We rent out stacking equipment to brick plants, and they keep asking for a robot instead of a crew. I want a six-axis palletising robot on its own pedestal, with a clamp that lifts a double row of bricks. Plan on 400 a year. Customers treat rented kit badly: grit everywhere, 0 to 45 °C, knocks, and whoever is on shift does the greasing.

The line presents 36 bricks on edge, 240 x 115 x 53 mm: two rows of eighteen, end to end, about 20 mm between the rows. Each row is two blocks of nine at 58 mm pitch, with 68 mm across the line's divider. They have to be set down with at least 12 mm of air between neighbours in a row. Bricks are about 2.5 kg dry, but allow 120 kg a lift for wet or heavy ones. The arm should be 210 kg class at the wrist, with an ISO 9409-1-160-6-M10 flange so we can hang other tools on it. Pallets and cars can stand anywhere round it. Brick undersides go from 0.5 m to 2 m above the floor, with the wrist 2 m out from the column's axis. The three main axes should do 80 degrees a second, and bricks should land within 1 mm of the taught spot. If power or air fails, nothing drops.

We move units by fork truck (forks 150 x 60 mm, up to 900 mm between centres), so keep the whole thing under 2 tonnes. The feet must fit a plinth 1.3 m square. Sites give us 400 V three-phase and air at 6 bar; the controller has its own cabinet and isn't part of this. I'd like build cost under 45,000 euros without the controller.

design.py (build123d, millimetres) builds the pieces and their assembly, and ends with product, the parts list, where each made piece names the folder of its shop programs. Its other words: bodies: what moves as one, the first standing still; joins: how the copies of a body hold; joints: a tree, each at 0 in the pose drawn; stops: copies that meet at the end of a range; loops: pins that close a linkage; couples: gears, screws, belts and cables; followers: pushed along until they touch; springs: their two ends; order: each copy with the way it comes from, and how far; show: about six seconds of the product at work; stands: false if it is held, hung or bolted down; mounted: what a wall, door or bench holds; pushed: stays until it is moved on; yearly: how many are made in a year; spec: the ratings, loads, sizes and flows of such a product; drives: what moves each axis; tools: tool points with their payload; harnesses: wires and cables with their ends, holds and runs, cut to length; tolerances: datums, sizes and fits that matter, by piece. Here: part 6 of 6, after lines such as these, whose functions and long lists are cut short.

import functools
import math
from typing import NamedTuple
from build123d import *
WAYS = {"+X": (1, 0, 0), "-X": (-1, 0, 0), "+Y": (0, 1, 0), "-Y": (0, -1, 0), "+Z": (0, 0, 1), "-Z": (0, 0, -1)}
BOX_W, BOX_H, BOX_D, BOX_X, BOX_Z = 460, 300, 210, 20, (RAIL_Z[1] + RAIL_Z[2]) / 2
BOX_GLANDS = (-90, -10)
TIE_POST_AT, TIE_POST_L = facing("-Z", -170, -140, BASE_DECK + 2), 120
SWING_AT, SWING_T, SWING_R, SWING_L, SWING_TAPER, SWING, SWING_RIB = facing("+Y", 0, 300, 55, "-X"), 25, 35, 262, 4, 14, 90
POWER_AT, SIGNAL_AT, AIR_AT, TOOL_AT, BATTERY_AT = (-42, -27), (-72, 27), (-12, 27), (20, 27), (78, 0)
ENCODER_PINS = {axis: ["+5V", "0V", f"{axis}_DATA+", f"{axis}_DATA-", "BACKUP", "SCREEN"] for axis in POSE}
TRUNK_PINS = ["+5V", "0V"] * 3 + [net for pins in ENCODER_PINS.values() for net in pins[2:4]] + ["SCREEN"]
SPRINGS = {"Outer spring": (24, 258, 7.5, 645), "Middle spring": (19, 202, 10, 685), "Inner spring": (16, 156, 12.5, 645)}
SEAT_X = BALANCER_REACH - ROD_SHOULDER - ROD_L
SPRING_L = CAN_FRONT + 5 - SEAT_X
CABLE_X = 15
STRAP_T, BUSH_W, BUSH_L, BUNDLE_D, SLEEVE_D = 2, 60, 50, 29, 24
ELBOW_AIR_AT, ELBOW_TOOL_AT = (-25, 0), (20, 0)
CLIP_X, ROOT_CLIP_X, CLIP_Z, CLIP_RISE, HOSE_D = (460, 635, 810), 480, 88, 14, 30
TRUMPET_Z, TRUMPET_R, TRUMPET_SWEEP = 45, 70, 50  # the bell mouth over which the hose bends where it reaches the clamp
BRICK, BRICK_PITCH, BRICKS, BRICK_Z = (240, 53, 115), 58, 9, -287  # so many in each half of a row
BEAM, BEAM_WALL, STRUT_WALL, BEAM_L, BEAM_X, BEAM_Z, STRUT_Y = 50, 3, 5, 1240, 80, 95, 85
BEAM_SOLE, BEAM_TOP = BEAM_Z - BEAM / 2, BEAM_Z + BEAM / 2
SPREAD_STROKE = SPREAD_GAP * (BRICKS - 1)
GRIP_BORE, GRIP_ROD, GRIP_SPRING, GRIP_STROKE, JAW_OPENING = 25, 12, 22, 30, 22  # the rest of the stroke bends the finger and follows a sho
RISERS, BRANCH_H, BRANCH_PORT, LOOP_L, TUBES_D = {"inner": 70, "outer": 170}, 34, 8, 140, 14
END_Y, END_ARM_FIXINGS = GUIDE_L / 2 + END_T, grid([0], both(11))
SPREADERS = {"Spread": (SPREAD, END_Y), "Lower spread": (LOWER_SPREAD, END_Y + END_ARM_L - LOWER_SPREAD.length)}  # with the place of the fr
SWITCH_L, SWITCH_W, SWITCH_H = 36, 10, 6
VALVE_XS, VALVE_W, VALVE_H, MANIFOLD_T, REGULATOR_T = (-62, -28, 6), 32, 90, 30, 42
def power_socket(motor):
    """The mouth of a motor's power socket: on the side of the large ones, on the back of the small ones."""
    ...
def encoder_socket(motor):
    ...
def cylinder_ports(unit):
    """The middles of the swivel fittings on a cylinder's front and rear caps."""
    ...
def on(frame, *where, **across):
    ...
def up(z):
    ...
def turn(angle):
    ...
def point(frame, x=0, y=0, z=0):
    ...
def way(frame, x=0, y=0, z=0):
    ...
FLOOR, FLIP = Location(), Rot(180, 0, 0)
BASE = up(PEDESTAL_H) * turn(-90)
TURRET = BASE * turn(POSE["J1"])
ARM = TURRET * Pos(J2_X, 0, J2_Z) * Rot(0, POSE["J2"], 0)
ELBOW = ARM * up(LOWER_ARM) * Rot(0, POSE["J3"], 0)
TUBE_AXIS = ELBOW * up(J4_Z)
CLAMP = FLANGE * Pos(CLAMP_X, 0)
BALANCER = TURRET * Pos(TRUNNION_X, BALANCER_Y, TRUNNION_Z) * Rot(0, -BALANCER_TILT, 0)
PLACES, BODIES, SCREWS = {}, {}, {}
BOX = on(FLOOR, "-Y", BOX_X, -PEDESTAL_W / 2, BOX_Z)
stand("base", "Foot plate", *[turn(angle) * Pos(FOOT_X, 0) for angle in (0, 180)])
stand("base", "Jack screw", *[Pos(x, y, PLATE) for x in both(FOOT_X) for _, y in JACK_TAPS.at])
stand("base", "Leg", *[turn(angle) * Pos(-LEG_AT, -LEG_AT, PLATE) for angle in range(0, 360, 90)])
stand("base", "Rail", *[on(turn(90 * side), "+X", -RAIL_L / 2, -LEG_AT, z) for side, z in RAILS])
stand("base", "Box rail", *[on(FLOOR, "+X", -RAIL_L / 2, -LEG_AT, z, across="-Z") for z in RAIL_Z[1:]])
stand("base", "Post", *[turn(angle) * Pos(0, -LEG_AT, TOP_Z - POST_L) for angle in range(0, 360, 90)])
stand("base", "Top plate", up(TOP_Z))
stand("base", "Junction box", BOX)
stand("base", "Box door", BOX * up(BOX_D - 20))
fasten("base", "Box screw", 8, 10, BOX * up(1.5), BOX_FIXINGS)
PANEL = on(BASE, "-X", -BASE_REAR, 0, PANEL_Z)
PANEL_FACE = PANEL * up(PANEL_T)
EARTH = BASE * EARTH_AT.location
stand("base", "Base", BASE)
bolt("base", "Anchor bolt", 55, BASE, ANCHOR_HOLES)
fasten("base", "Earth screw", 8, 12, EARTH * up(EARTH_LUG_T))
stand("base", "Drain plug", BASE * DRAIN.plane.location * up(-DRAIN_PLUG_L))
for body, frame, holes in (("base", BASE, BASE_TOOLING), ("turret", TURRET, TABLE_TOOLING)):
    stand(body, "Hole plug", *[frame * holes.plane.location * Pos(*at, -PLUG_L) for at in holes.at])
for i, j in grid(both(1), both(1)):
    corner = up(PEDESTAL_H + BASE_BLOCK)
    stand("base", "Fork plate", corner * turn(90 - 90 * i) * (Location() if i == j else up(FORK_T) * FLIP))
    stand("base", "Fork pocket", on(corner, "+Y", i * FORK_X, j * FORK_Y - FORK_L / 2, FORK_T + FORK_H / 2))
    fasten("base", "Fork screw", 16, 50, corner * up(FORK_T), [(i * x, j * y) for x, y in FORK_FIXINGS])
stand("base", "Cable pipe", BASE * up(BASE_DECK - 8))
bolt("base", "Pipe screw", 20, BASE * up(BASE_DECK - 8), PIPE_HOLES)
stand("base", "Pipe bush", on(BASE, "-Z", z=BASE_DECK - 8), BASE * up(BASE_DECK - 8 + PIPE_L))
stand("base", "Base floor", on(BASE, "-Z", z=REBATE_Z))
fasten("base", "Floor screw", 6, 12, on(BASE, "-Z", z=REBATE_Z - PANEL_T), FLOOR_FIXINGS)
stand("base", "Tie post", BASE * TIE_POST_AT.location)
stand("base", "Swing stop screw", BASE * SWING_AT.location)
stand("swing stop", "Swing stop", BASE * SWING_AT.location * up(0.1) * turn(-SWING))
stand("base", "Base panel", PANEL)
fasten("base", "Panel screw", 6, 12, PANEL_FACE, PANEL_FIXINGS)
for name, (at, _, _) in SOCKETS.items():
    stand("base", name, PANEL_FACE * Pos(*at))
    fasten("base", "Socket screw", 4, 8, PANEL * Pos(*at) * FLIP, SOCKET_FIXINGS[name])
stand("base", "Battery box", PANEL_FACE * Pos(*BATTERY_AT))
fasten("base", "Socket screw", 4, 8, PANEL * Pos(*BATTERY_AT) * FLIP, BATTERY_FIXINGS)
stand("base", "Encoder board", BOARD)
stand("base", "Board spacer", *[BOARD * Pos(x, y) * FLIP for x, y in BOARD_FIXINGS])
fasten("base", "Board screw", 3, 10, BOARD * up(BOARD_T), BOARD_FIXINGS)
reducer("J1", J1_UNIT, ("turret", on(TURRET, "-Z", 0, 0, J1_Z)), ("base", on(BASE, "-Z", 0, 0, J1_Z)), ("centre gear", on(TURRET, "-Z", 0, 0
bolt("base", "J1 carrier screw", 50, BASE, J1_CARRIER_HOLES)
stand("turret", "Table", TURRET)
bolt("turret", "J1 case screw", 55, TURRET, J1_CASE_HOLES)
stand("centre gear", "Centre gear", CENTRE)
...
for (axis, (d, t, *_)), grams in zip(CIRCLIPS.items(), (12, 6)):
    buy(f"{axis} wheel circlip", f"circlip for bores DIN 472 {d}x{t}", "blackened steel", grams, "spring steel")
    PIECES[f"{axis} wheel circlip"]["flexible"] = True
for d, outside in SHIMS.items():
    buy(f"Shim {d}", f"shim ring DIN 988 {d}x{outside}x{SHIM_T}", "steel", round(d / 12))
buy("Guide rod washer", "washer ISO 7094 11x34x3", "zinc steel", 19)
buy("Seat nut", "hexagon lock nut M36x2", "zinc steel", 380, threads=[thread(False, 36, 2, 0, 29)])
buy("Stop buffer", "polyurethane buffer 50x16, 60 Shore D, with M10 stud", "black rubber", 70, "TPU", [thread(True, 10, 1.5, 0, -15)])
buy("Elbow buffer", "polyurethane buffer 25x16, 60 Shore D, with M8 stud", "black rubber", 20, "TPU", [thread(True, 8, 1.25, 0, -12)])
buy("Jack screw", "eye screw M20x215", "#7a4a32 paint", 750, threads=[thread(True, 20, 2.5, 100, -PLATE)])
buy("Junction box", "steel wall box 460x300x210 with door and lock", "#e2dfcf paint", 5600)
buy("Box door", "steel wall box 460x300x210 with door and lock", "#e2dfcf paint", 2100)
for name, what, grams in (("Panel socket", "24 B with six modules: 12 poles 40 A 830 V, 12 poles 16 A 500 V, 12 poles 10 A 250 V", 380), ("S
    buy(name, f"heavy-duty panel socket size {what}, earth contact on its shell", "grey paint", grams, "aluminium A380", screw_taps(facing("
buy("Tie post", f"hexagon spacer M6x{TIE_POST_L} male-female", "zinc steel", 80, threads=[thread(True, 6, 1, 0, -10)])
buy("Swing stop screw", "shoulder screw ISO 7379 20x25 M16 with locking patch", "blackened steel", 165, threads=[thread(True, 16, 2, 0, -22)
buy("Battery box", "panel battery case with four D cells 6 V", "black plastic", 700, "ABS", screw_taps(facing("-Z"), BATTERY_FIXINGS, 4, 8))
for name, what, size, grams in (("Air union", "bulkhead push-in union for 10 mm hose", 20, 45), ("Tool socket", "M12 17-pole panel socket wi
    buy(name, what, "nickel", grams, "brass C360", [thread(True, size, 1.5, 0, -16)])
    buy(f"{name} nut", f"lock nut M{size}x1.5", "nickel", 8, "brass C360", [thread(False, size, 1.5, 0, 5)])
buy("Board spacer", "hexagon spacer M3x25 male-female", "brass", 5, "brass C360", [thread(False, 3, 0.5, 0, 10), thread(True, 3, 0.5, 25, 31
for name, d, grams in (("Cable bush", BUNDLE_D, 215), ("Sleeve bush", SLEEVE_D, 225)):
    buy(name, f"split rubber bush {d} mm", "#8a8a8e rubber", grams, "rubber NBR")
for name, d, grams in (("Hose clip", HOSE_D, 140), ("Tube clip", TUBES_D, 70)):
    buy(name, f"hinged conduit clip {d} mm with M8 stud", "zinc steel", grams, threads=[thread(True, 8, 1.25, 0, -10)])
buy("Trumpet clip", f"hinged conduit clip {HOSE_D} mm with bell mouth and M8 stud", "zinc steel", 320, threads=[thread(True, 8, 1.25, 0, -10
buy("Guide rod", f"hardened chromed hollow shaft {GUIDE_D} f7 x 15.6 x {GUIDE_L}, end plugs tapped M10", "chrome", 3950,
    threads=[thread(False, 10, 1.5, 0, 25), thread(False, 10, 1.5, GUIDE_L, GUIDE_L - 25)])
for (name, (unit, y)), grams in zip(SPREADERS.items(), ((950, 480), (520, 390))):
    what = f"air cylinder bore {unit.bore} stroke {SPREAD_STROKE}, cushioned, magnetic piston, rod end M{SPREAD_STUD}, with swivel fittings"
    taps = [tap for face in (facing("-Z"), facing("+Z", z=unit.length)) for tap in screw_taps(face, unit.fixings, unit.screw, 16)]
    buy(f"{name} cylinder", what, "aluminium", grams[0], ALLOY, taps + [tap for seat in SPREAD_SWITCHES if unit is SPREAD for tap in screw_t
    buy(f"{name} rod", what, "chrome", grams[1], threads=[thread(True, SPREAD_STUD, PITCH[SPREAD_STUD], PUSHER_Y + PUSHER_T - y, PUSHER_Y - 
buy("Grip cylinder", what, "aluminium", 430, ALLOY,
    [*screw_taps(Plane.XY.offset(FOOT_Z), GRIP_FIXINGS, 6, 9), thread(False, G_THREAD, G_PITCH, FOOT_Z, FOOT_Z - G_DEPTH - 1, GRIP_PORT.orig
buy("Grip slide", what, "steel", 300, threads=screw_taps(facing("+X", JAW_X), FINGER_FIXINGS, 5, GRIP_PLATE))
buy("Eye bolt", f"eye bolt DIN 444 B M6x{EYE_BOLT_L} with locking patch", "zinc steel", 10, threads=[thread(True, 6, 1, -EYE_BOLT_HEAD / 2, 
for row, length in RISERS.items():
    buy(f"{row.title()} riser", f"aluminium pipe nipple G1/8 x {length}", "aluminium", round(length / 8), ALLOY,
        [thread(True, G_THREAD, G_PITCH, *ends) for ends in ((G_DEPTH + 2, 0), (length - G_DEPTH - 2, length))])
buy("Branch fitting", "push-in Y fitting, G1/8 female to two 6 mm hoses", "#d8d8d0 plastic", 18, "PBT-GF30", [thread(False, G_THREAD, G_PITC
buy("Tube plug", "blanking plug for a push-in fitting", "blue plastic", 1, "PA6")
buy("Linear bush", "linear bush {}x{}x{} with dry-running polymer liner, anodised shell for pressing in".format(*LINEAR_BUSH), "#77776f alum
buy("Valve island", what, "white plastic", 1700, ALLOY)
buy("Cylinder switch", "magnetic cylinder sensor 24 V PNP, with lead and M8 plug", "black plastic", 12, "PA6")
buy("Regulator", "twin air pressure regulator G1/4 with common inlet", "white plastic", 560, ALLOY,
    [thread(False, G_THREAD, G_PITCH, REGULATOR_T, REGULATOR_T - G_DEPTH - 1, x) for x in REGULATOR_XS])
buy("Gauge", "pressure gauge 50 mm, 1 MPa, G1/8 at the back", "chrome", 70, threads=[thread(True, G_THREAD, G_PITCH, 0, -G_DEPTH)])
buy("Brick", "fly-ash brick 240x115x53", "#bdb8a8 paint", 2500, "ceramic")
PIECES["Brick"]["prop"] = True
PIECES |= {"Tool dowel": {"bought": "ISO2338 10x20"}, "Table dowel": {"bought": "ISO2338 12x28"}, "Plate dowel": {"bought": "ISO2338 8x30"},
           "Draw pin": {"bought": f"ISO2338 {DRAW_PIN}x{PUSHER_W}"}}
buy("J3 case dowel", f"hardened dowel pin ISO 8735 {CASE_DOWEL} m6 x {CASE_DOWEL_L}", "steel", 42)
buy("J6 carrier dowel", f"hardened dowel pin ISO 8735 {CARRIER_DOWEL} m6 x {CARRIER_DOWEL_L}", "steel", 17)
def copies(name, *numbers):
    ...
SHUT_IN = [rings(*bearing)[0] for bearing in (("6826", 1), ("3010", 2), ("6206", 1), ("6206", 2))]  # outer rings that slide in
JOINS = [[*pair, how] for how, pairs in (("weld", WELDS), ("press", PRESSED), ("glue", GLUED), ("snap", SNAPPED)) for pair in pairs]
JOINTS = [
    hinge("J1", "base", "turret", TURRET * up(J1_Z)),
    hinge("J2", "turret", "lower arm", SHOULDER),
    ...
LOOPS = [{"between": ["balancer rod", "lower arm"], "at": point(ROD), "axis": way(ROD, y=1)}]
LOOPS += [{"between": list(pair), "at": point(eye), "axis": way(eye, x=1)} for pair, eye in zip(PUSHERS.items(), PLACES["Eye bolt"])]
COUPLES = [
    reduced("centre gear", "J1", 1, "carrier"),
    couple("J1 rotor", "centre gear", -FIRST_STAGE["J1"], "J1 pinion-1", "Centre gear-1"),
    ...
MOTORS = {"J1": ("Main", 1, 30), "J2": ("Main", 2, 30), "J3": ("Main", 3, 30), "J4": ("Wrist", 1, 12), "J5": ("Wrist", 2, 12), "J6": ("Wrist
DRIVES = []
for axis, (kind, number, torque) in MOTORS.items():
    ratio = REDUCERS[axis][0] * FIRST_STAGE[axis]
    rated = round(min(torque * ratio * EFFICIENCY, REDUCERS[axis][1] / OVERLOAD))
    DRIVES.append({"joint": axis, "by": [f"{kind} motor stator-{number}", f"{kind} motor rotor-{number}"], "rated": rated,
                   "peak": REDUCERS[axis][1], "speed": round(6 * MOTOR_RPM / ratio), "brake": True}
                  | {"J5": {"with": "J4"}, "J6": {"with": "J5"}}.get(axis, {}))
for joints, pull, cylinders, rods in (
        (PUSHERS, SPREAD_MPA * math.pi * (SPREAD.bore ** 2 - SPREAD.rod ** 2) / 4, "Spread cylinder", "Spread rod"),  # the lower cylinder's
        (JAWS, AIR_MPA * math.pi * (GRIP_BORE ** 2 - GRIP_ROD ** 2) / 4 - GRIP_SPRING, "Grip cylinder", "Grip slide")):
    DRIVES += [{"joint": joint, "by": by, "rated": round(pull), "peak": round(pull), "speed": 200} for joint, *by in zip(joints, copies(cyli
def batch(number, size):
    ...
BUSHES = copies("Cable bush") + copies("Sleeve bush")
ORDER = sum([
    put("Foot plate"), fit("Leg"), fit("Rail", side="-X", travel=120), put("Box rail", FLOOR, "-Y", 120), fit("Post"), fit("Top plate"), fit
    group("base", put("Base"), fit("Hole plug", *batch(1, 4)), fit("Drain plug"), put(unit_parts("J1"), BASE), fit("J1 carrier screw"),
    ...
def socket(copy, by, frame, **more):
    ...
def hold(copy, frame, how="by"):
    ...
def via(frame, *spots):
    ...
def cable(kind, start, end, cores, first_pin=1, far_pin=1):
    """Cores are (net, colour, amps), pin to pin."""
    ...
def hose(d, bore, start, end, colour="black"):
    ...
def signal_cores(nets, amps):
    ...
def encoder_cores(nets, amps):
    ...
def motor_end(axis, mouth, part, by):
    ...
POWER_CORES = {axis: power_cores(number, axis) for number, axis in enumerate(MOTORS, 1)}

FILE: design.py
VALVE_NETS = ["+24V", "0V", "SPREAD", "GATHER", "GRIP_LEFT", "OPEN_LEFT", "GRIP_RIGHT", "OPEN_RIGHT"]
SWITCH_NETS = ["+24V", "0V", "PRESSURE", "IS_SPREAD", "IS_GATHERED", "LEFT_GRIPS", "LEFT_IS_OPEN", "RIGHT_GRIPS", "RIGHT_IS_OPEN"]
TOOL_CORES = signal_cores(VALVE_NETS + SWITCH_NETS, 0.2)
LEAVES = {"J1": way(TURRET, z=1), "J2": way(TURRET, x=-1), "J3": way(ELBOW, z=1), "J4": way(ELBOW, z=-1), "J5": way(ELBOW, y=1, z=-1), "J6": way(ELBOW, y=1, z=1)}


def behind(panel, at, depth):
    return panel * Pos(*at, -depth) * FLIP


def tied(side, drop):
    """A tie on the post beside the encoder board, so far to its side and below its root."""
    return hold("Tie post-1", BASE * Pos(TIE_POST_AT.origin) * turn(135) * Pos(0, side, -drop), "tie")


def cuff(clamp, side):
    """Where a loose sleeve ends, tied to the bundle just short of a clamp."""
    place = CABLE_CLAMPS[clamp][1] * Pos(side * CUFF, 0, BUSH_W / 2)
    return {"at": point(place), "along": way(place, x=1)}


CUFF = 40
BOARD_LEADS = {"J1": 165, "J2": 185, "J3": 210, "J4": 150, "J5": 170, "J6": 200}
WRIST_LEADS = {"J4 power": 135, "J4 encoder": 120, "J5 power": 180, "J5 encoder": 205, "J6 power": 85, "J6 encoder": 140}  # J6's power lead reaches no other motor
PANEL_ENDS = {"power": socket("Base panel-1", "heavy-duty", behind(PANEL, POWER_AT, 9), drawn="Panel socket-1", amps=40, mm2=10, keyed="by its size"),
              "base air": socket("Air union-1", "fitting", behind(PANEL, AIR_AT, 13)),
              "base tool": socket("Base panel-1", "M12 17", behind(PANEL, TOOL_AT, 13), drawn="Tool socket-1")}
# The motors' cores lie loose in the sleeves, and no jacketed cable is over 5.8 across: each bears 345 degrees of twist a metre or more,
# and J1 asks 300 even if the stretch along its axis takes it all
ARM_HARNESS = {
    "name": "Arm", "after": "Elbow bracket screw-1",
    "ends": {**PANEL_ENDS,
             "elbow air": socket("Air union-2", "fitting", behind(CHIN, ELBOW_AIR_AT, 13)),
             "elbow tool": socket("Elbow panel-1", "M12 17", behind(CHIN, ELBOW_TOOL_AT, 13), drawn="Tool socket-2"),
             **{f"{axis} board": {"board": "Encoder board-1", "ref": axis, "keyed": "by a numbered sleeve"} for axis in MOTORS},
             **{f"{axis} power": motor_end(axis, power_socket, *(("stator", "M40 6") if axis < "J4" else ("brake", "M17 9"))) for axis in MOTORS},
             **{f"{axis} encoder": motor_end(axis, encoder_socket, "encoder", "M12 8" if axis < "J4" else "M12 12") for axis in MOTORS}},
    "holds": {name: hold(bush, place * up(BUSH_W / 2)) for bush, (name, (_, place)) in zip(BUSHES, CABLE_CLAMPS.items())}
             | {"fan": {"at": point(ELBOW, -10, 100, 205), "along": way(ELBOW, x=-1)}, "tie": tied(-15, 95)}
             | {f"{word} {clamp}": cuff(clamp, side) for clamp in ("shin", "thigh") for word, side in (("below", -1), ("above", 1))}
             | {f"{clamp} cuff": cuff(clamp, 1) for clamp in ("floor", "elbow")},

    "runs": [{"via": ["power", 530, *via(BASE, (-330, -40, 85), (-200, 125, 125)), "base"], "cover": "ties"},
             *[[end, 475, *via(BASE, (-330, y, 75), (-200, 125, 120)), "base"] for end, y in (("base air", 30), ("base tool", 15))],
             *[[f"{axis} board", length, "tie"] for axis, length in BOARD_LEADS.items()],
             {"via": ["tie", 435, *via(BASE, (-205, -30, 85), (-205, 90, 115)), "base"], "cover": "ties"},
             {"via": ["base", 1330, *via(BASE, (60, 205, 120), (180, 100, 75), (170, -30, 45), (70, -40, 45), (5, -5, 105), (0, 0, 165), (5, -4, 395)), "cheek"],
              "cover": "grey sleeve"},
             {"via": ["cheek", 400, *via(TURRET, (66, -70, 780), (85, -150, 740)), "J1 power"], "cover": "sleeve"},
             ["cheek", 330, *via(TURRET, (55, -70, 780), (42, -150, 750)), "J1 encoder"],
             {"via": ["cheek", 600, *via(TURRET, (66, -80, 795), (110, -180, 750), (160, -215, 570)), "J2 power"], "cover": "sleeve"},
             ["cheek", 640, *via(TURRET, (60, -85, 805), (100, -210, 760), (160, -290, 600)), "J2 encoder"],
             {"via": ["cheek", 700, *via(TURRET, (50, -42, 775), (5, -40, 795), (-38, -30, 730), (-38, -12, 520), (-28, 45, 435), (10, 130, 420)), "floor"],
              "cover": "grey sleeve"},
             ["floor", CUFF, "floor cuff"],
             {"via": ["floor cuff", 660, *via(TURRET, (180, 320, 430), (270, 420, 500), (340, 400, 660)), "below shin"], "cover": "grey sleeve 50"},
             ["below shin", CUFF, "shin", CUFF, "above shin"],
             {"via": ["above shin", 502, *via(ARM, (CABLE_X, 298, 400), (CABLE_X, 298, 620)), "below thigh"], "cover": "grey sleeve 40"},
             ["below thigh", CUFF, "thigh", CUFF, "above thigh"],
             {"via": ["above thigh", 760, *via(ARM, (-20, 410, 970), (0, 540, 1030), (130, 545, 1150), (205, 410, 1220)), "elbow cuff"], "cover": "grey sleeve 50"},
             ["elbow cuff", CUFF, "elbow"],
             {"via": ["elbow", 255, *via(ELBOW, (100, 175, 234), (55, 125, 216)), "fan"], "cover": "grey sleeve"},
             {"via": ["fan", 380, *via(ELBOW, (-110, 60, 190), (-152, -45, 130)), "J3 power"], "cover": "sleeve"},
             ["fan", 430, *via(ELBOW, (-100, 40, 190), (-105, -120, 120)), "J3 encoder"],
             *[{"via": ["fan", length, end]} | ({"cover": "sleeve"} if "power" in end else {}) for end, length in WRIST_LEADS.items()],
             *[["fan", 810, *via(ELBOW, (-120, 70, 160), (-150, 30, 0), (-70, y, -112), (70, y, -108)), end] for end, y in (("elbow air", -20), ("elbow tool", 15))]],
    "wires": [[net, f"power.{pin}", f"{axis} power.{i}", f"{mm2} mm2 {colour} PTFE flex 600 V", amps]
              for axis, cores in POWER_CORES.items() for i, (net, colour, amps, mm2, pin) in enumerate(cores, 1)],
    "cables": [*[cable("6x0.14 screened twisted-pair robot cable", f"{axis} board", f"{axis} encoder", encoder_cores(nets, 0.13)) | {"d": 5.8}
                 for axis, nets in ENCODER_PINS.items()],
               cable("8x0.14 screened robot cable", "base tool", "elbow tool", TOOL_CORES[:8]),
               cable("9x0.14 screened robot cable", "base tool", "elbow tool", TOOL_CORES[8:], 9, 9), hose(10, 7, "base air", "elbow air")]}
SIGNAL_HARNESS = {
    "name": "Signals", "after": "@panel",
    "ends": {"signal": socket("Base panel-1", "heavy-duty", behind(PANEL, SIGNAL_AT, 9), drawn="Signal socket-1", amps=10, mm2=2.5, keyed="by its size"),
             "trunk": {"board": "Encoder board-1", "ref": "J7"}},
    "holds": {"tie": tied(11, 112)}, "runs": [["signal", 370, "tie", 180, "trunk"]],
    "cables": [cable("19x0.25 screened twisted-pair cable", "signal", "trunk", encoder_cores(TRUNK_PINS, 0.27)) | {"d": 10}]}
BATTERY_HARNESS = {
    "name": "Battery", "after": "@panel",
    "ends": {"cells": socket("Battery box-1", "lead", behind(PANEL, BATTERY_AT, 65), pitch=4), "board": {"board": "Encoder board-1", "ref": "J8"}},
    "holds": {"tie": tied(-8, 60)}, "runs": [{"via": ["cells", 420, "tie", 210, "board"], "cover": "twisted"}],
    "wires": [["CELLS", "cells.1", "board.1", "AWG22 red", 0.01], ["0V", "cells.2", "board.2", "AWG22 black", 0.01]]}
# The clamp's hose bows across the wrist and is long enough to wind round it over the whole ranges of J4, J5 and J6.
# Its slack lies in a level loop on the clamp's frame
WRIST_LOOP_L = 1810
WRIST_LOOP = [(-450, -90, 335), (-320, -195, 290), (-190, -315, 275), (-25, -265, 255), (-20, -105, 300), (-140, 30, 290), (-265, 150, 270), (-405, 75, 225), (-335, -65, 170)]
DRESS_HARNESS = {
    "name": "Dress pack",
    "ends": {"air": socket("Air union-2", "fitting", CHIN * Pos(*ELBOW_AIR_AT, 21)), "tool": socket("Tool socket-2", "M12 17", CHIN * Pos(*ELBOW_TOOL_AT, 21)),
             "inlet": socket("Regulator-1", "fitting", on(REGULATOR, "-Z")), "valves": socket("Valve island-1", "M12 17", on(VALVES, "-Z", 84, 66))},
    "holds": {name: hold(clip, place * up(CLIP_RISE + HOSE_D / 2)) for name, clip, place in
              zip(("root", "rear", "middle", "front"), copies("Hose clip"), PLACES["Hose clip"])}
             | {"strut": hold("Trumpet clip-1", PLACES["Trumpet clip"][0] * up(TRUMPET_Z)),
                "beam": hold("Beam-1", CLAMP * Pos(-BEAM_X, 20, BEAM_TOP + 6) * turn(90), "tie")},
    "runs": [["air", 345, *via(TUBE_AXIS, (380, 30, -230), (440, 65, -150)), "root"], ["tool", 290, *via(TUBE_AXIS, (380, 45, -235), (440, 65, -150)), "root"],
             {"via": ["root", 760, *via(TUBE_AXIS, (565, -80, -85), (630, -100, 30), (620, -65, 155), (530, -50, 220), (415, -40, 210), (375, -20, 150)), "rear"],
              "cover": "grey conduit 23"},
             {"via": ["rear", 176, "middle", 179, "front", WRIST_LOOP_L, *via(CLAMP, *WRIST_LOOP), "strut"], "cover": "grey conduit 23"},
             {"via": ["strut", 160, *via(CLAMP, (-95, -60, 148)), "beam"], "cover": "ties"},
             ["beam", 475, *via(CLAMP, (-120, 140, 135), (-220, 200, 100), (-250, 205, -20)), "inlet"],
             ["beam", 270, *via(CLAMP, (-105, 100, 132), (-180, 138, 125)), "valves"]],
    "cables": [hose(8, 5.5, "air", "inlet", "red"), cable("17x0.14 robot cable", "tool", "valves", TOOL_CORES)]}  # the hose enters its union by a reducing stem
FLOOR_MM2, FLOOR_CABLE_D = {6: 10, 1.5: 2.5, 0.5: 0.5}, {"Main": 19, "Wrist": 12}  # plain servo cables run a size larger than the arm's PTFE cores
SUPPLY_HARNESS = {
    "name": "Supply",
    "ends": {**{name: socket(copy, "heavy-duty", PANEL_FACE * Pos(*at, 28), amps=amps, mm2=mm2, keyed="by its size")
                for name, copy, at, amps, mm2 in (("power", "Panel socket-1", POWER_AT, 40, 10), ("signal", "Signal socket-1", SIGNAL_AT, 10, 2.5))},
             "air": socket("Air union-1", "fitting", PANEL * Pos(*AIR_AT, 21)), "tool": socket("Tool socket-1", "M12 17", PANEL * Pos(*TOOL_AT, 21)),
             "earth": {"on": "Earth screw-1", "by": "ring M8", "at": point(EARTH), "out": way(BASE, x=-1), "row": way(BASE, z=1)},
             "cabinet": {"by": "open", "at": [-130, -640, 26], "out": [1, 0.2, 0]}},
    "holds": {"join": {"at": [200, 780, 850], "along": [1, 0.2, 0]}},
    "runs": [{"via": ["power", 400, "join"], "cover": "ties"},
             *[[end, length, "join"] for end, length in (("signal", 410), ("air", 385), ("tool", 350), ("earth", 440))],
             {"via": ["join", 2380, [600, 720, 850], [900, 420, 760], [900, 170, 500], [720, -80, 220], [520, -330, 70], [200, -580, 55], "cabinet"], "cover": "ties"}],
    "cables": [*[{"kind": f"6x{FLOOR_MM2[cores[0][3]]} screened cable 600 V", "d": FLOOR_CABLE_D[MOTORS[axis][0]], "from": "cabinet", "to": "power",
                  "cores": [[net, str(pin), str(pin), f"{colour} {FLOOR_MM2[mm2]} mm2", amps] for net, colour, amps, mm2, pin in cores]}
                 for axis, cores in POWER_CORES.items()],
               cable("19x0.5 screened twisted-pair cable", "cabinet", "signal", signal_cores(TRUNK_PINS, 0.27), 37),
               cable("17x0.14 cable", "cabinet", "tool", TOOL_CORES, 56), hose(10, 7, "cabinet", "air")],
    "wires": [["PE", "cabinet.73", "earth.1", "6 mm2 green-yellow"]]}


def cell_harness(name, mouth, length, floor):
    """A lead from the junction box to the cell's sensors and line controller."""
    return {"name": name, "ends": {"box": socket("Junction box-1", "mould", mouth), "cell": {"by": "open", "at": [*floor, 12], "out": [0.3, 1, 0.3]}},
            "runs": [{"via": ["box", length, "cell"], "cover": "white sleeve"}], "cables": [{"kind": "control cable 24 V", "d": 16, "from": "box", "to": "cell", "amps": 1}]}


def air_line(name, d, colour, start, end, length, *spots):
    return {"name": name, "ends": {"in": start, "out": end}, "runs": [["in", length, *spots, "out"]], "cables": [hose(d, HOSE_BORES[d], "in", "out", colour)]}


def grip_port(*which):
    number, mouth = outlet(*which)
    return socket(f"Grip cylinder-{number}", "fitting", mouth, drawn=f"Branch fitting-{number}")


def air_loop(n, row):
    """The loop from a hanger to the next; it takes the outlets that lie furthest apart."""
    ends = (n, row, -1), (n + 1, row, 1)
    crown = [(a + b) / 2 for a, b in zip(*(point(outlet(*end)[1], z=0.37 * LOOP_L) for end in ends))]
    return air_line(f"Air loop, {row} {n}", 6, "blue", *[grip_port(*end) for end in ends], LOOP_L, crown)


def valve_port(number):
    """The eight outlets stand in a row on top of the manifold."""
    return socket("Valve island-1", "fitting", on(VALVES, "+Y", 15 * number - 88, VALVE_H / 2, 14))


def along_beam(y):
    """A tie on the inner beam: on its side at the near end, and on its top where the tubes pass the struts to the far end."""
    x, z = (-BEAM / 2 - 7, BEAM_Z) if y > 0 else (-16, BEAM_TOP + 7)
    return hold("Beam-1", CLAMP * Pos(x - BEAM_X, y, z) * turn(90), "tie")


def cap_port(name, number, cap, side):
    """A mouth of the swivel fitting on a spreading cylinder's front (0) or rear (1) cap, which looks to that side of the clamp."""
    middle = (PLACES[f"{name} cylinder"][number - 1] * Pos(cylinder_ports(SPREADERS[name][0])[cap])).position
    return socket(f"{name} cylinder-{number}", "fitting", Plane(middle, z_dir=way(CLAMP, *WAYS[side])).offset(8).location)


def spread_harness(number, half, side, ties, **leads):
    """Two tubes run along the inner beam to an end unit, and the switches' leads go with them."""
    pair, (first, *_, last) = batch(number, 2), [f"tie {y}" for y in ties]
    return {"name": f"Spreading, {half} end",
            "ends": {**{f"valve {n}": valve_port(n - 1) for n in pair},
                     **{f"cap {n}": cap_port("Spread", number, cap, "-X") for cap, n in enumerate(pair)},
                     **{f"switch {n}": socket(f"Cylinder switch-{n}", "mould", PLACES["Cylinder switch"][n - 1] * Pos(SWITCH_L / 2 - 5, 0, SWITCH_H)) for n in pair},
                     **{f"input {n}": socket("Valve island-1", "M8 4", on(VALVES, "-Z", 32 + 18 * number, 26 + 18 * (n % 2)), keyed="by a numbered sleeve") for n in pair}},
            "holds": {f"tie {y}": along_beam(y) for y in ties},
            "runs": [*[[f"{end} {n}", length, *via(CLAMP, *lead), first] for end, (length, *lead) in leads.items() for n in pair],
                     *[[f"tie {a}", abs(b - a) + 1, f"tie {b}"] for a, b in zip(ties, ties[1:])],
                     *[[last, length, *via(CLAMP, (-110, side * (END_Y + y), 130)), f"cap {n}"] for n, y, length in zip(pair, (0, 130), (255, 390))],
                     *[[last, length, *via(CLAMP, (-90, side * (END_Y + y), 180)), f"switch {n}"] for n, y, length in zip(pair, (50, 100), (295, 340))]],
            "cables": [hose(6, 4, f"valve {n}", f"cap {n}", "red") for n in pair]
                      + [{"kind": "4x0.14 robot cable", "from": f"input {n}", "to": f"switch {n}",
                          "cores": [[name, pin, pin, colour, 0.02] for name, pin, colour in zip(("+24V", "0V", net), "134", ("brown", "blue", "black"))]}
                         for n, net in zip(pair, ("IS_GATHERED", "IS_SPREAD"))]}


HOSE_BORES = {6: 4, 8: 5.5}
FIRST_OUTLETS = {f"{row} {n}": grip_port(n, row, side) for row in ROWS for n, side in ((BRICKS, -1), (BRICKS + 1, 1))}
GRIP_HARNESS = {
    "name": "Gripping",
    "ends": {f"valve {name}": valve_port(4 + i) for i, name in enumerate(FIRST_OUTLETS)} | FIRST_OUTLETS,
    "holds": {"strut": hold("Tube clip-1", PLACES["Tube clip"][0] * up(CLIP_RISE + TUBES_D / 2))},
    "runs": [*[[f"valve {name}", 315, *via(CLAMP, (-315, 190, 175), (-260, 100, 150)), "strut"] for name in FIRST_OUTLETS],
             *[["strut", length, *via(CLAMP, *spots), name] for name, length, spots in zip(FIRST_OUTLETS, (315, 260, 465, 450), (
                 [(-115, 50, 145), (-170, -20, 130)], [(-118, 60, 145), (-170, 35, 125)], [(-60, 50, 145), (150, -40, 180)], [(-60, 70, 145), (150, 40, 180)]))]],
    "cables": [hose(6, 4, f"valve {name}", name, "red") for name in FIRST_OUTLETS]}
CLAMP_HARNESSES = [
    *[air_line(f"Valve feed, {zone}", 8, "red", socket("Regulator-1", "fitting", mouth), socket("Valve island-1", "fitting", VALVES * Pos(*at, MANIFOLD_T)),
               length, *via(VALVES, *spots))
      for zone, mouth, at, length, spots in (("gripping", on(REGULATOR, "-X", -65, 12, 21), (-89, -25), 240, [(-110, -100, 50), (-100, -50, 90)]),
                                             ("spreading", on(REGULATOR, "-X", -65, -12, 21), (-89, 25), 335, [(-130, -110, 55), (-110, -10, 100)]))],
    spread_harness(1, "near", 1, (400, 540), valve=(310, (-250, 305, 160)), input=(330, (-160, 230, 95))),
    spread_harness(2, "far", -1, (-20, -150, -280, -410, -540), valve=(455, (-250, 255, 160), (-115, 110, 135)), input=(325, (-170, 150, 110), (-110, 90, 132))),
    *[air_line(f"Lower cylinder, {half} {port}", 6, "red", cap_port("Spread", number, cap, outboard), cap_port("Lower spread", number, cap, "-X"), 250,
               *via(CLAMP, (-45, side * (END_Y + y + 45), 170), (-55, side * (END_Y + y + 45), 70)))
      for number, half, side, outboard in zip((1, 2), HALVES, (1, -1), ("+Y", "-Y")) for cap, (port, y) in enumerate((("front", 12), ("rear", 150)))],
    GRIP_HARNESS, *[air_loop(n, row) for row in ROWS for n in HANGERS if n % BRICKS]]
HARNESSES = [ARM_HARNESS, SIGNAL_HARNESS, BATTERY_HARNESS, DRESS_HARNESS, *CLAMP_HARNESSES, SUPPLY_HARNESS,
             cell_harness("Line", on(BOX, "-Y", -BOX_W / 2 - 22, -5, 110), 560, (-350, -650)),
             *[cell_harness(f"Sensors {i}", on(BOX, "-Y", x, -BOX_H / 2 - 22, 110), 320 + 20 * i, (25 * i - 175, -590)) for i, x in enumerate(BOX_GLANDS, 1)]]

product = {
    "name": "Six-axis brick palletising robot",
    "yearly": 400,  # fitted out for brick plants
    "pieces": PIECES,
    "bodies": BODIES,
    "joins": JOINS,
    "joints": JOINTS,
    "loops": LOOPS,
    "couples": COUPLES,
    "stops": [{"joint": "swing stop", "at": end, "between": ["Swing stop-1", "Base-1"]} for end in (0, 2 * SWING)],
    "followers": [{"joint": "swing stop", "between": ["Swing stop-1", "Table-1"], "pushed": True}],
    "springs": [{"copy": f"{name}-1", "from": ["balancer rod", point(BALANCER, SEAT_X)], "to": ["balancer", point(BALANCER, SEAT_X + SPRING_L)]} for name in SPRINGS],
    "drives": DRIVES,
    "tools": [{"on": "Beam-1", "at": point(CLAMP, z=BRICK_Z + BRICK[2] / 2), "payload_kg": 120}],  # with the clamp, a little over the flange's 210 kg
    "harnesses": HARNESSES,
    "order": ORDER,
    "show": [{"move": {"J2": -18, "J3": -4, "J4": -1, "J5": -1, "J6": -22}, "seconds": 1.2},
             {"move": {"J1": 90, "J4": -25, "J5": 25, "J6": -18}, "seconds": 2},
             {"move": dict.fromkeys(PUSHERS, SPREAD_STROKE), "seconds": 0.8},
             {"move": {"J2": -2, "J3": -8, "J4": -29, "J5": 20, "J6": -6}, "seconds": 1.2},
             {"move": dict.fromkeys(JAWS, JAW_OPENING), "seconds": 0.6}],
    "tolerances": {"together": [["Motor plate", "Elbow housing"]]},
    "stands": False,
    "mounted": copies("Foot plate"),
    "spec": {"grams": 1240000 + 370000 + 90000,  # the arm, with estimates for the pedestal and the clamp
             "mates": [["Tool flange-1", "PCD 160"]]},
}
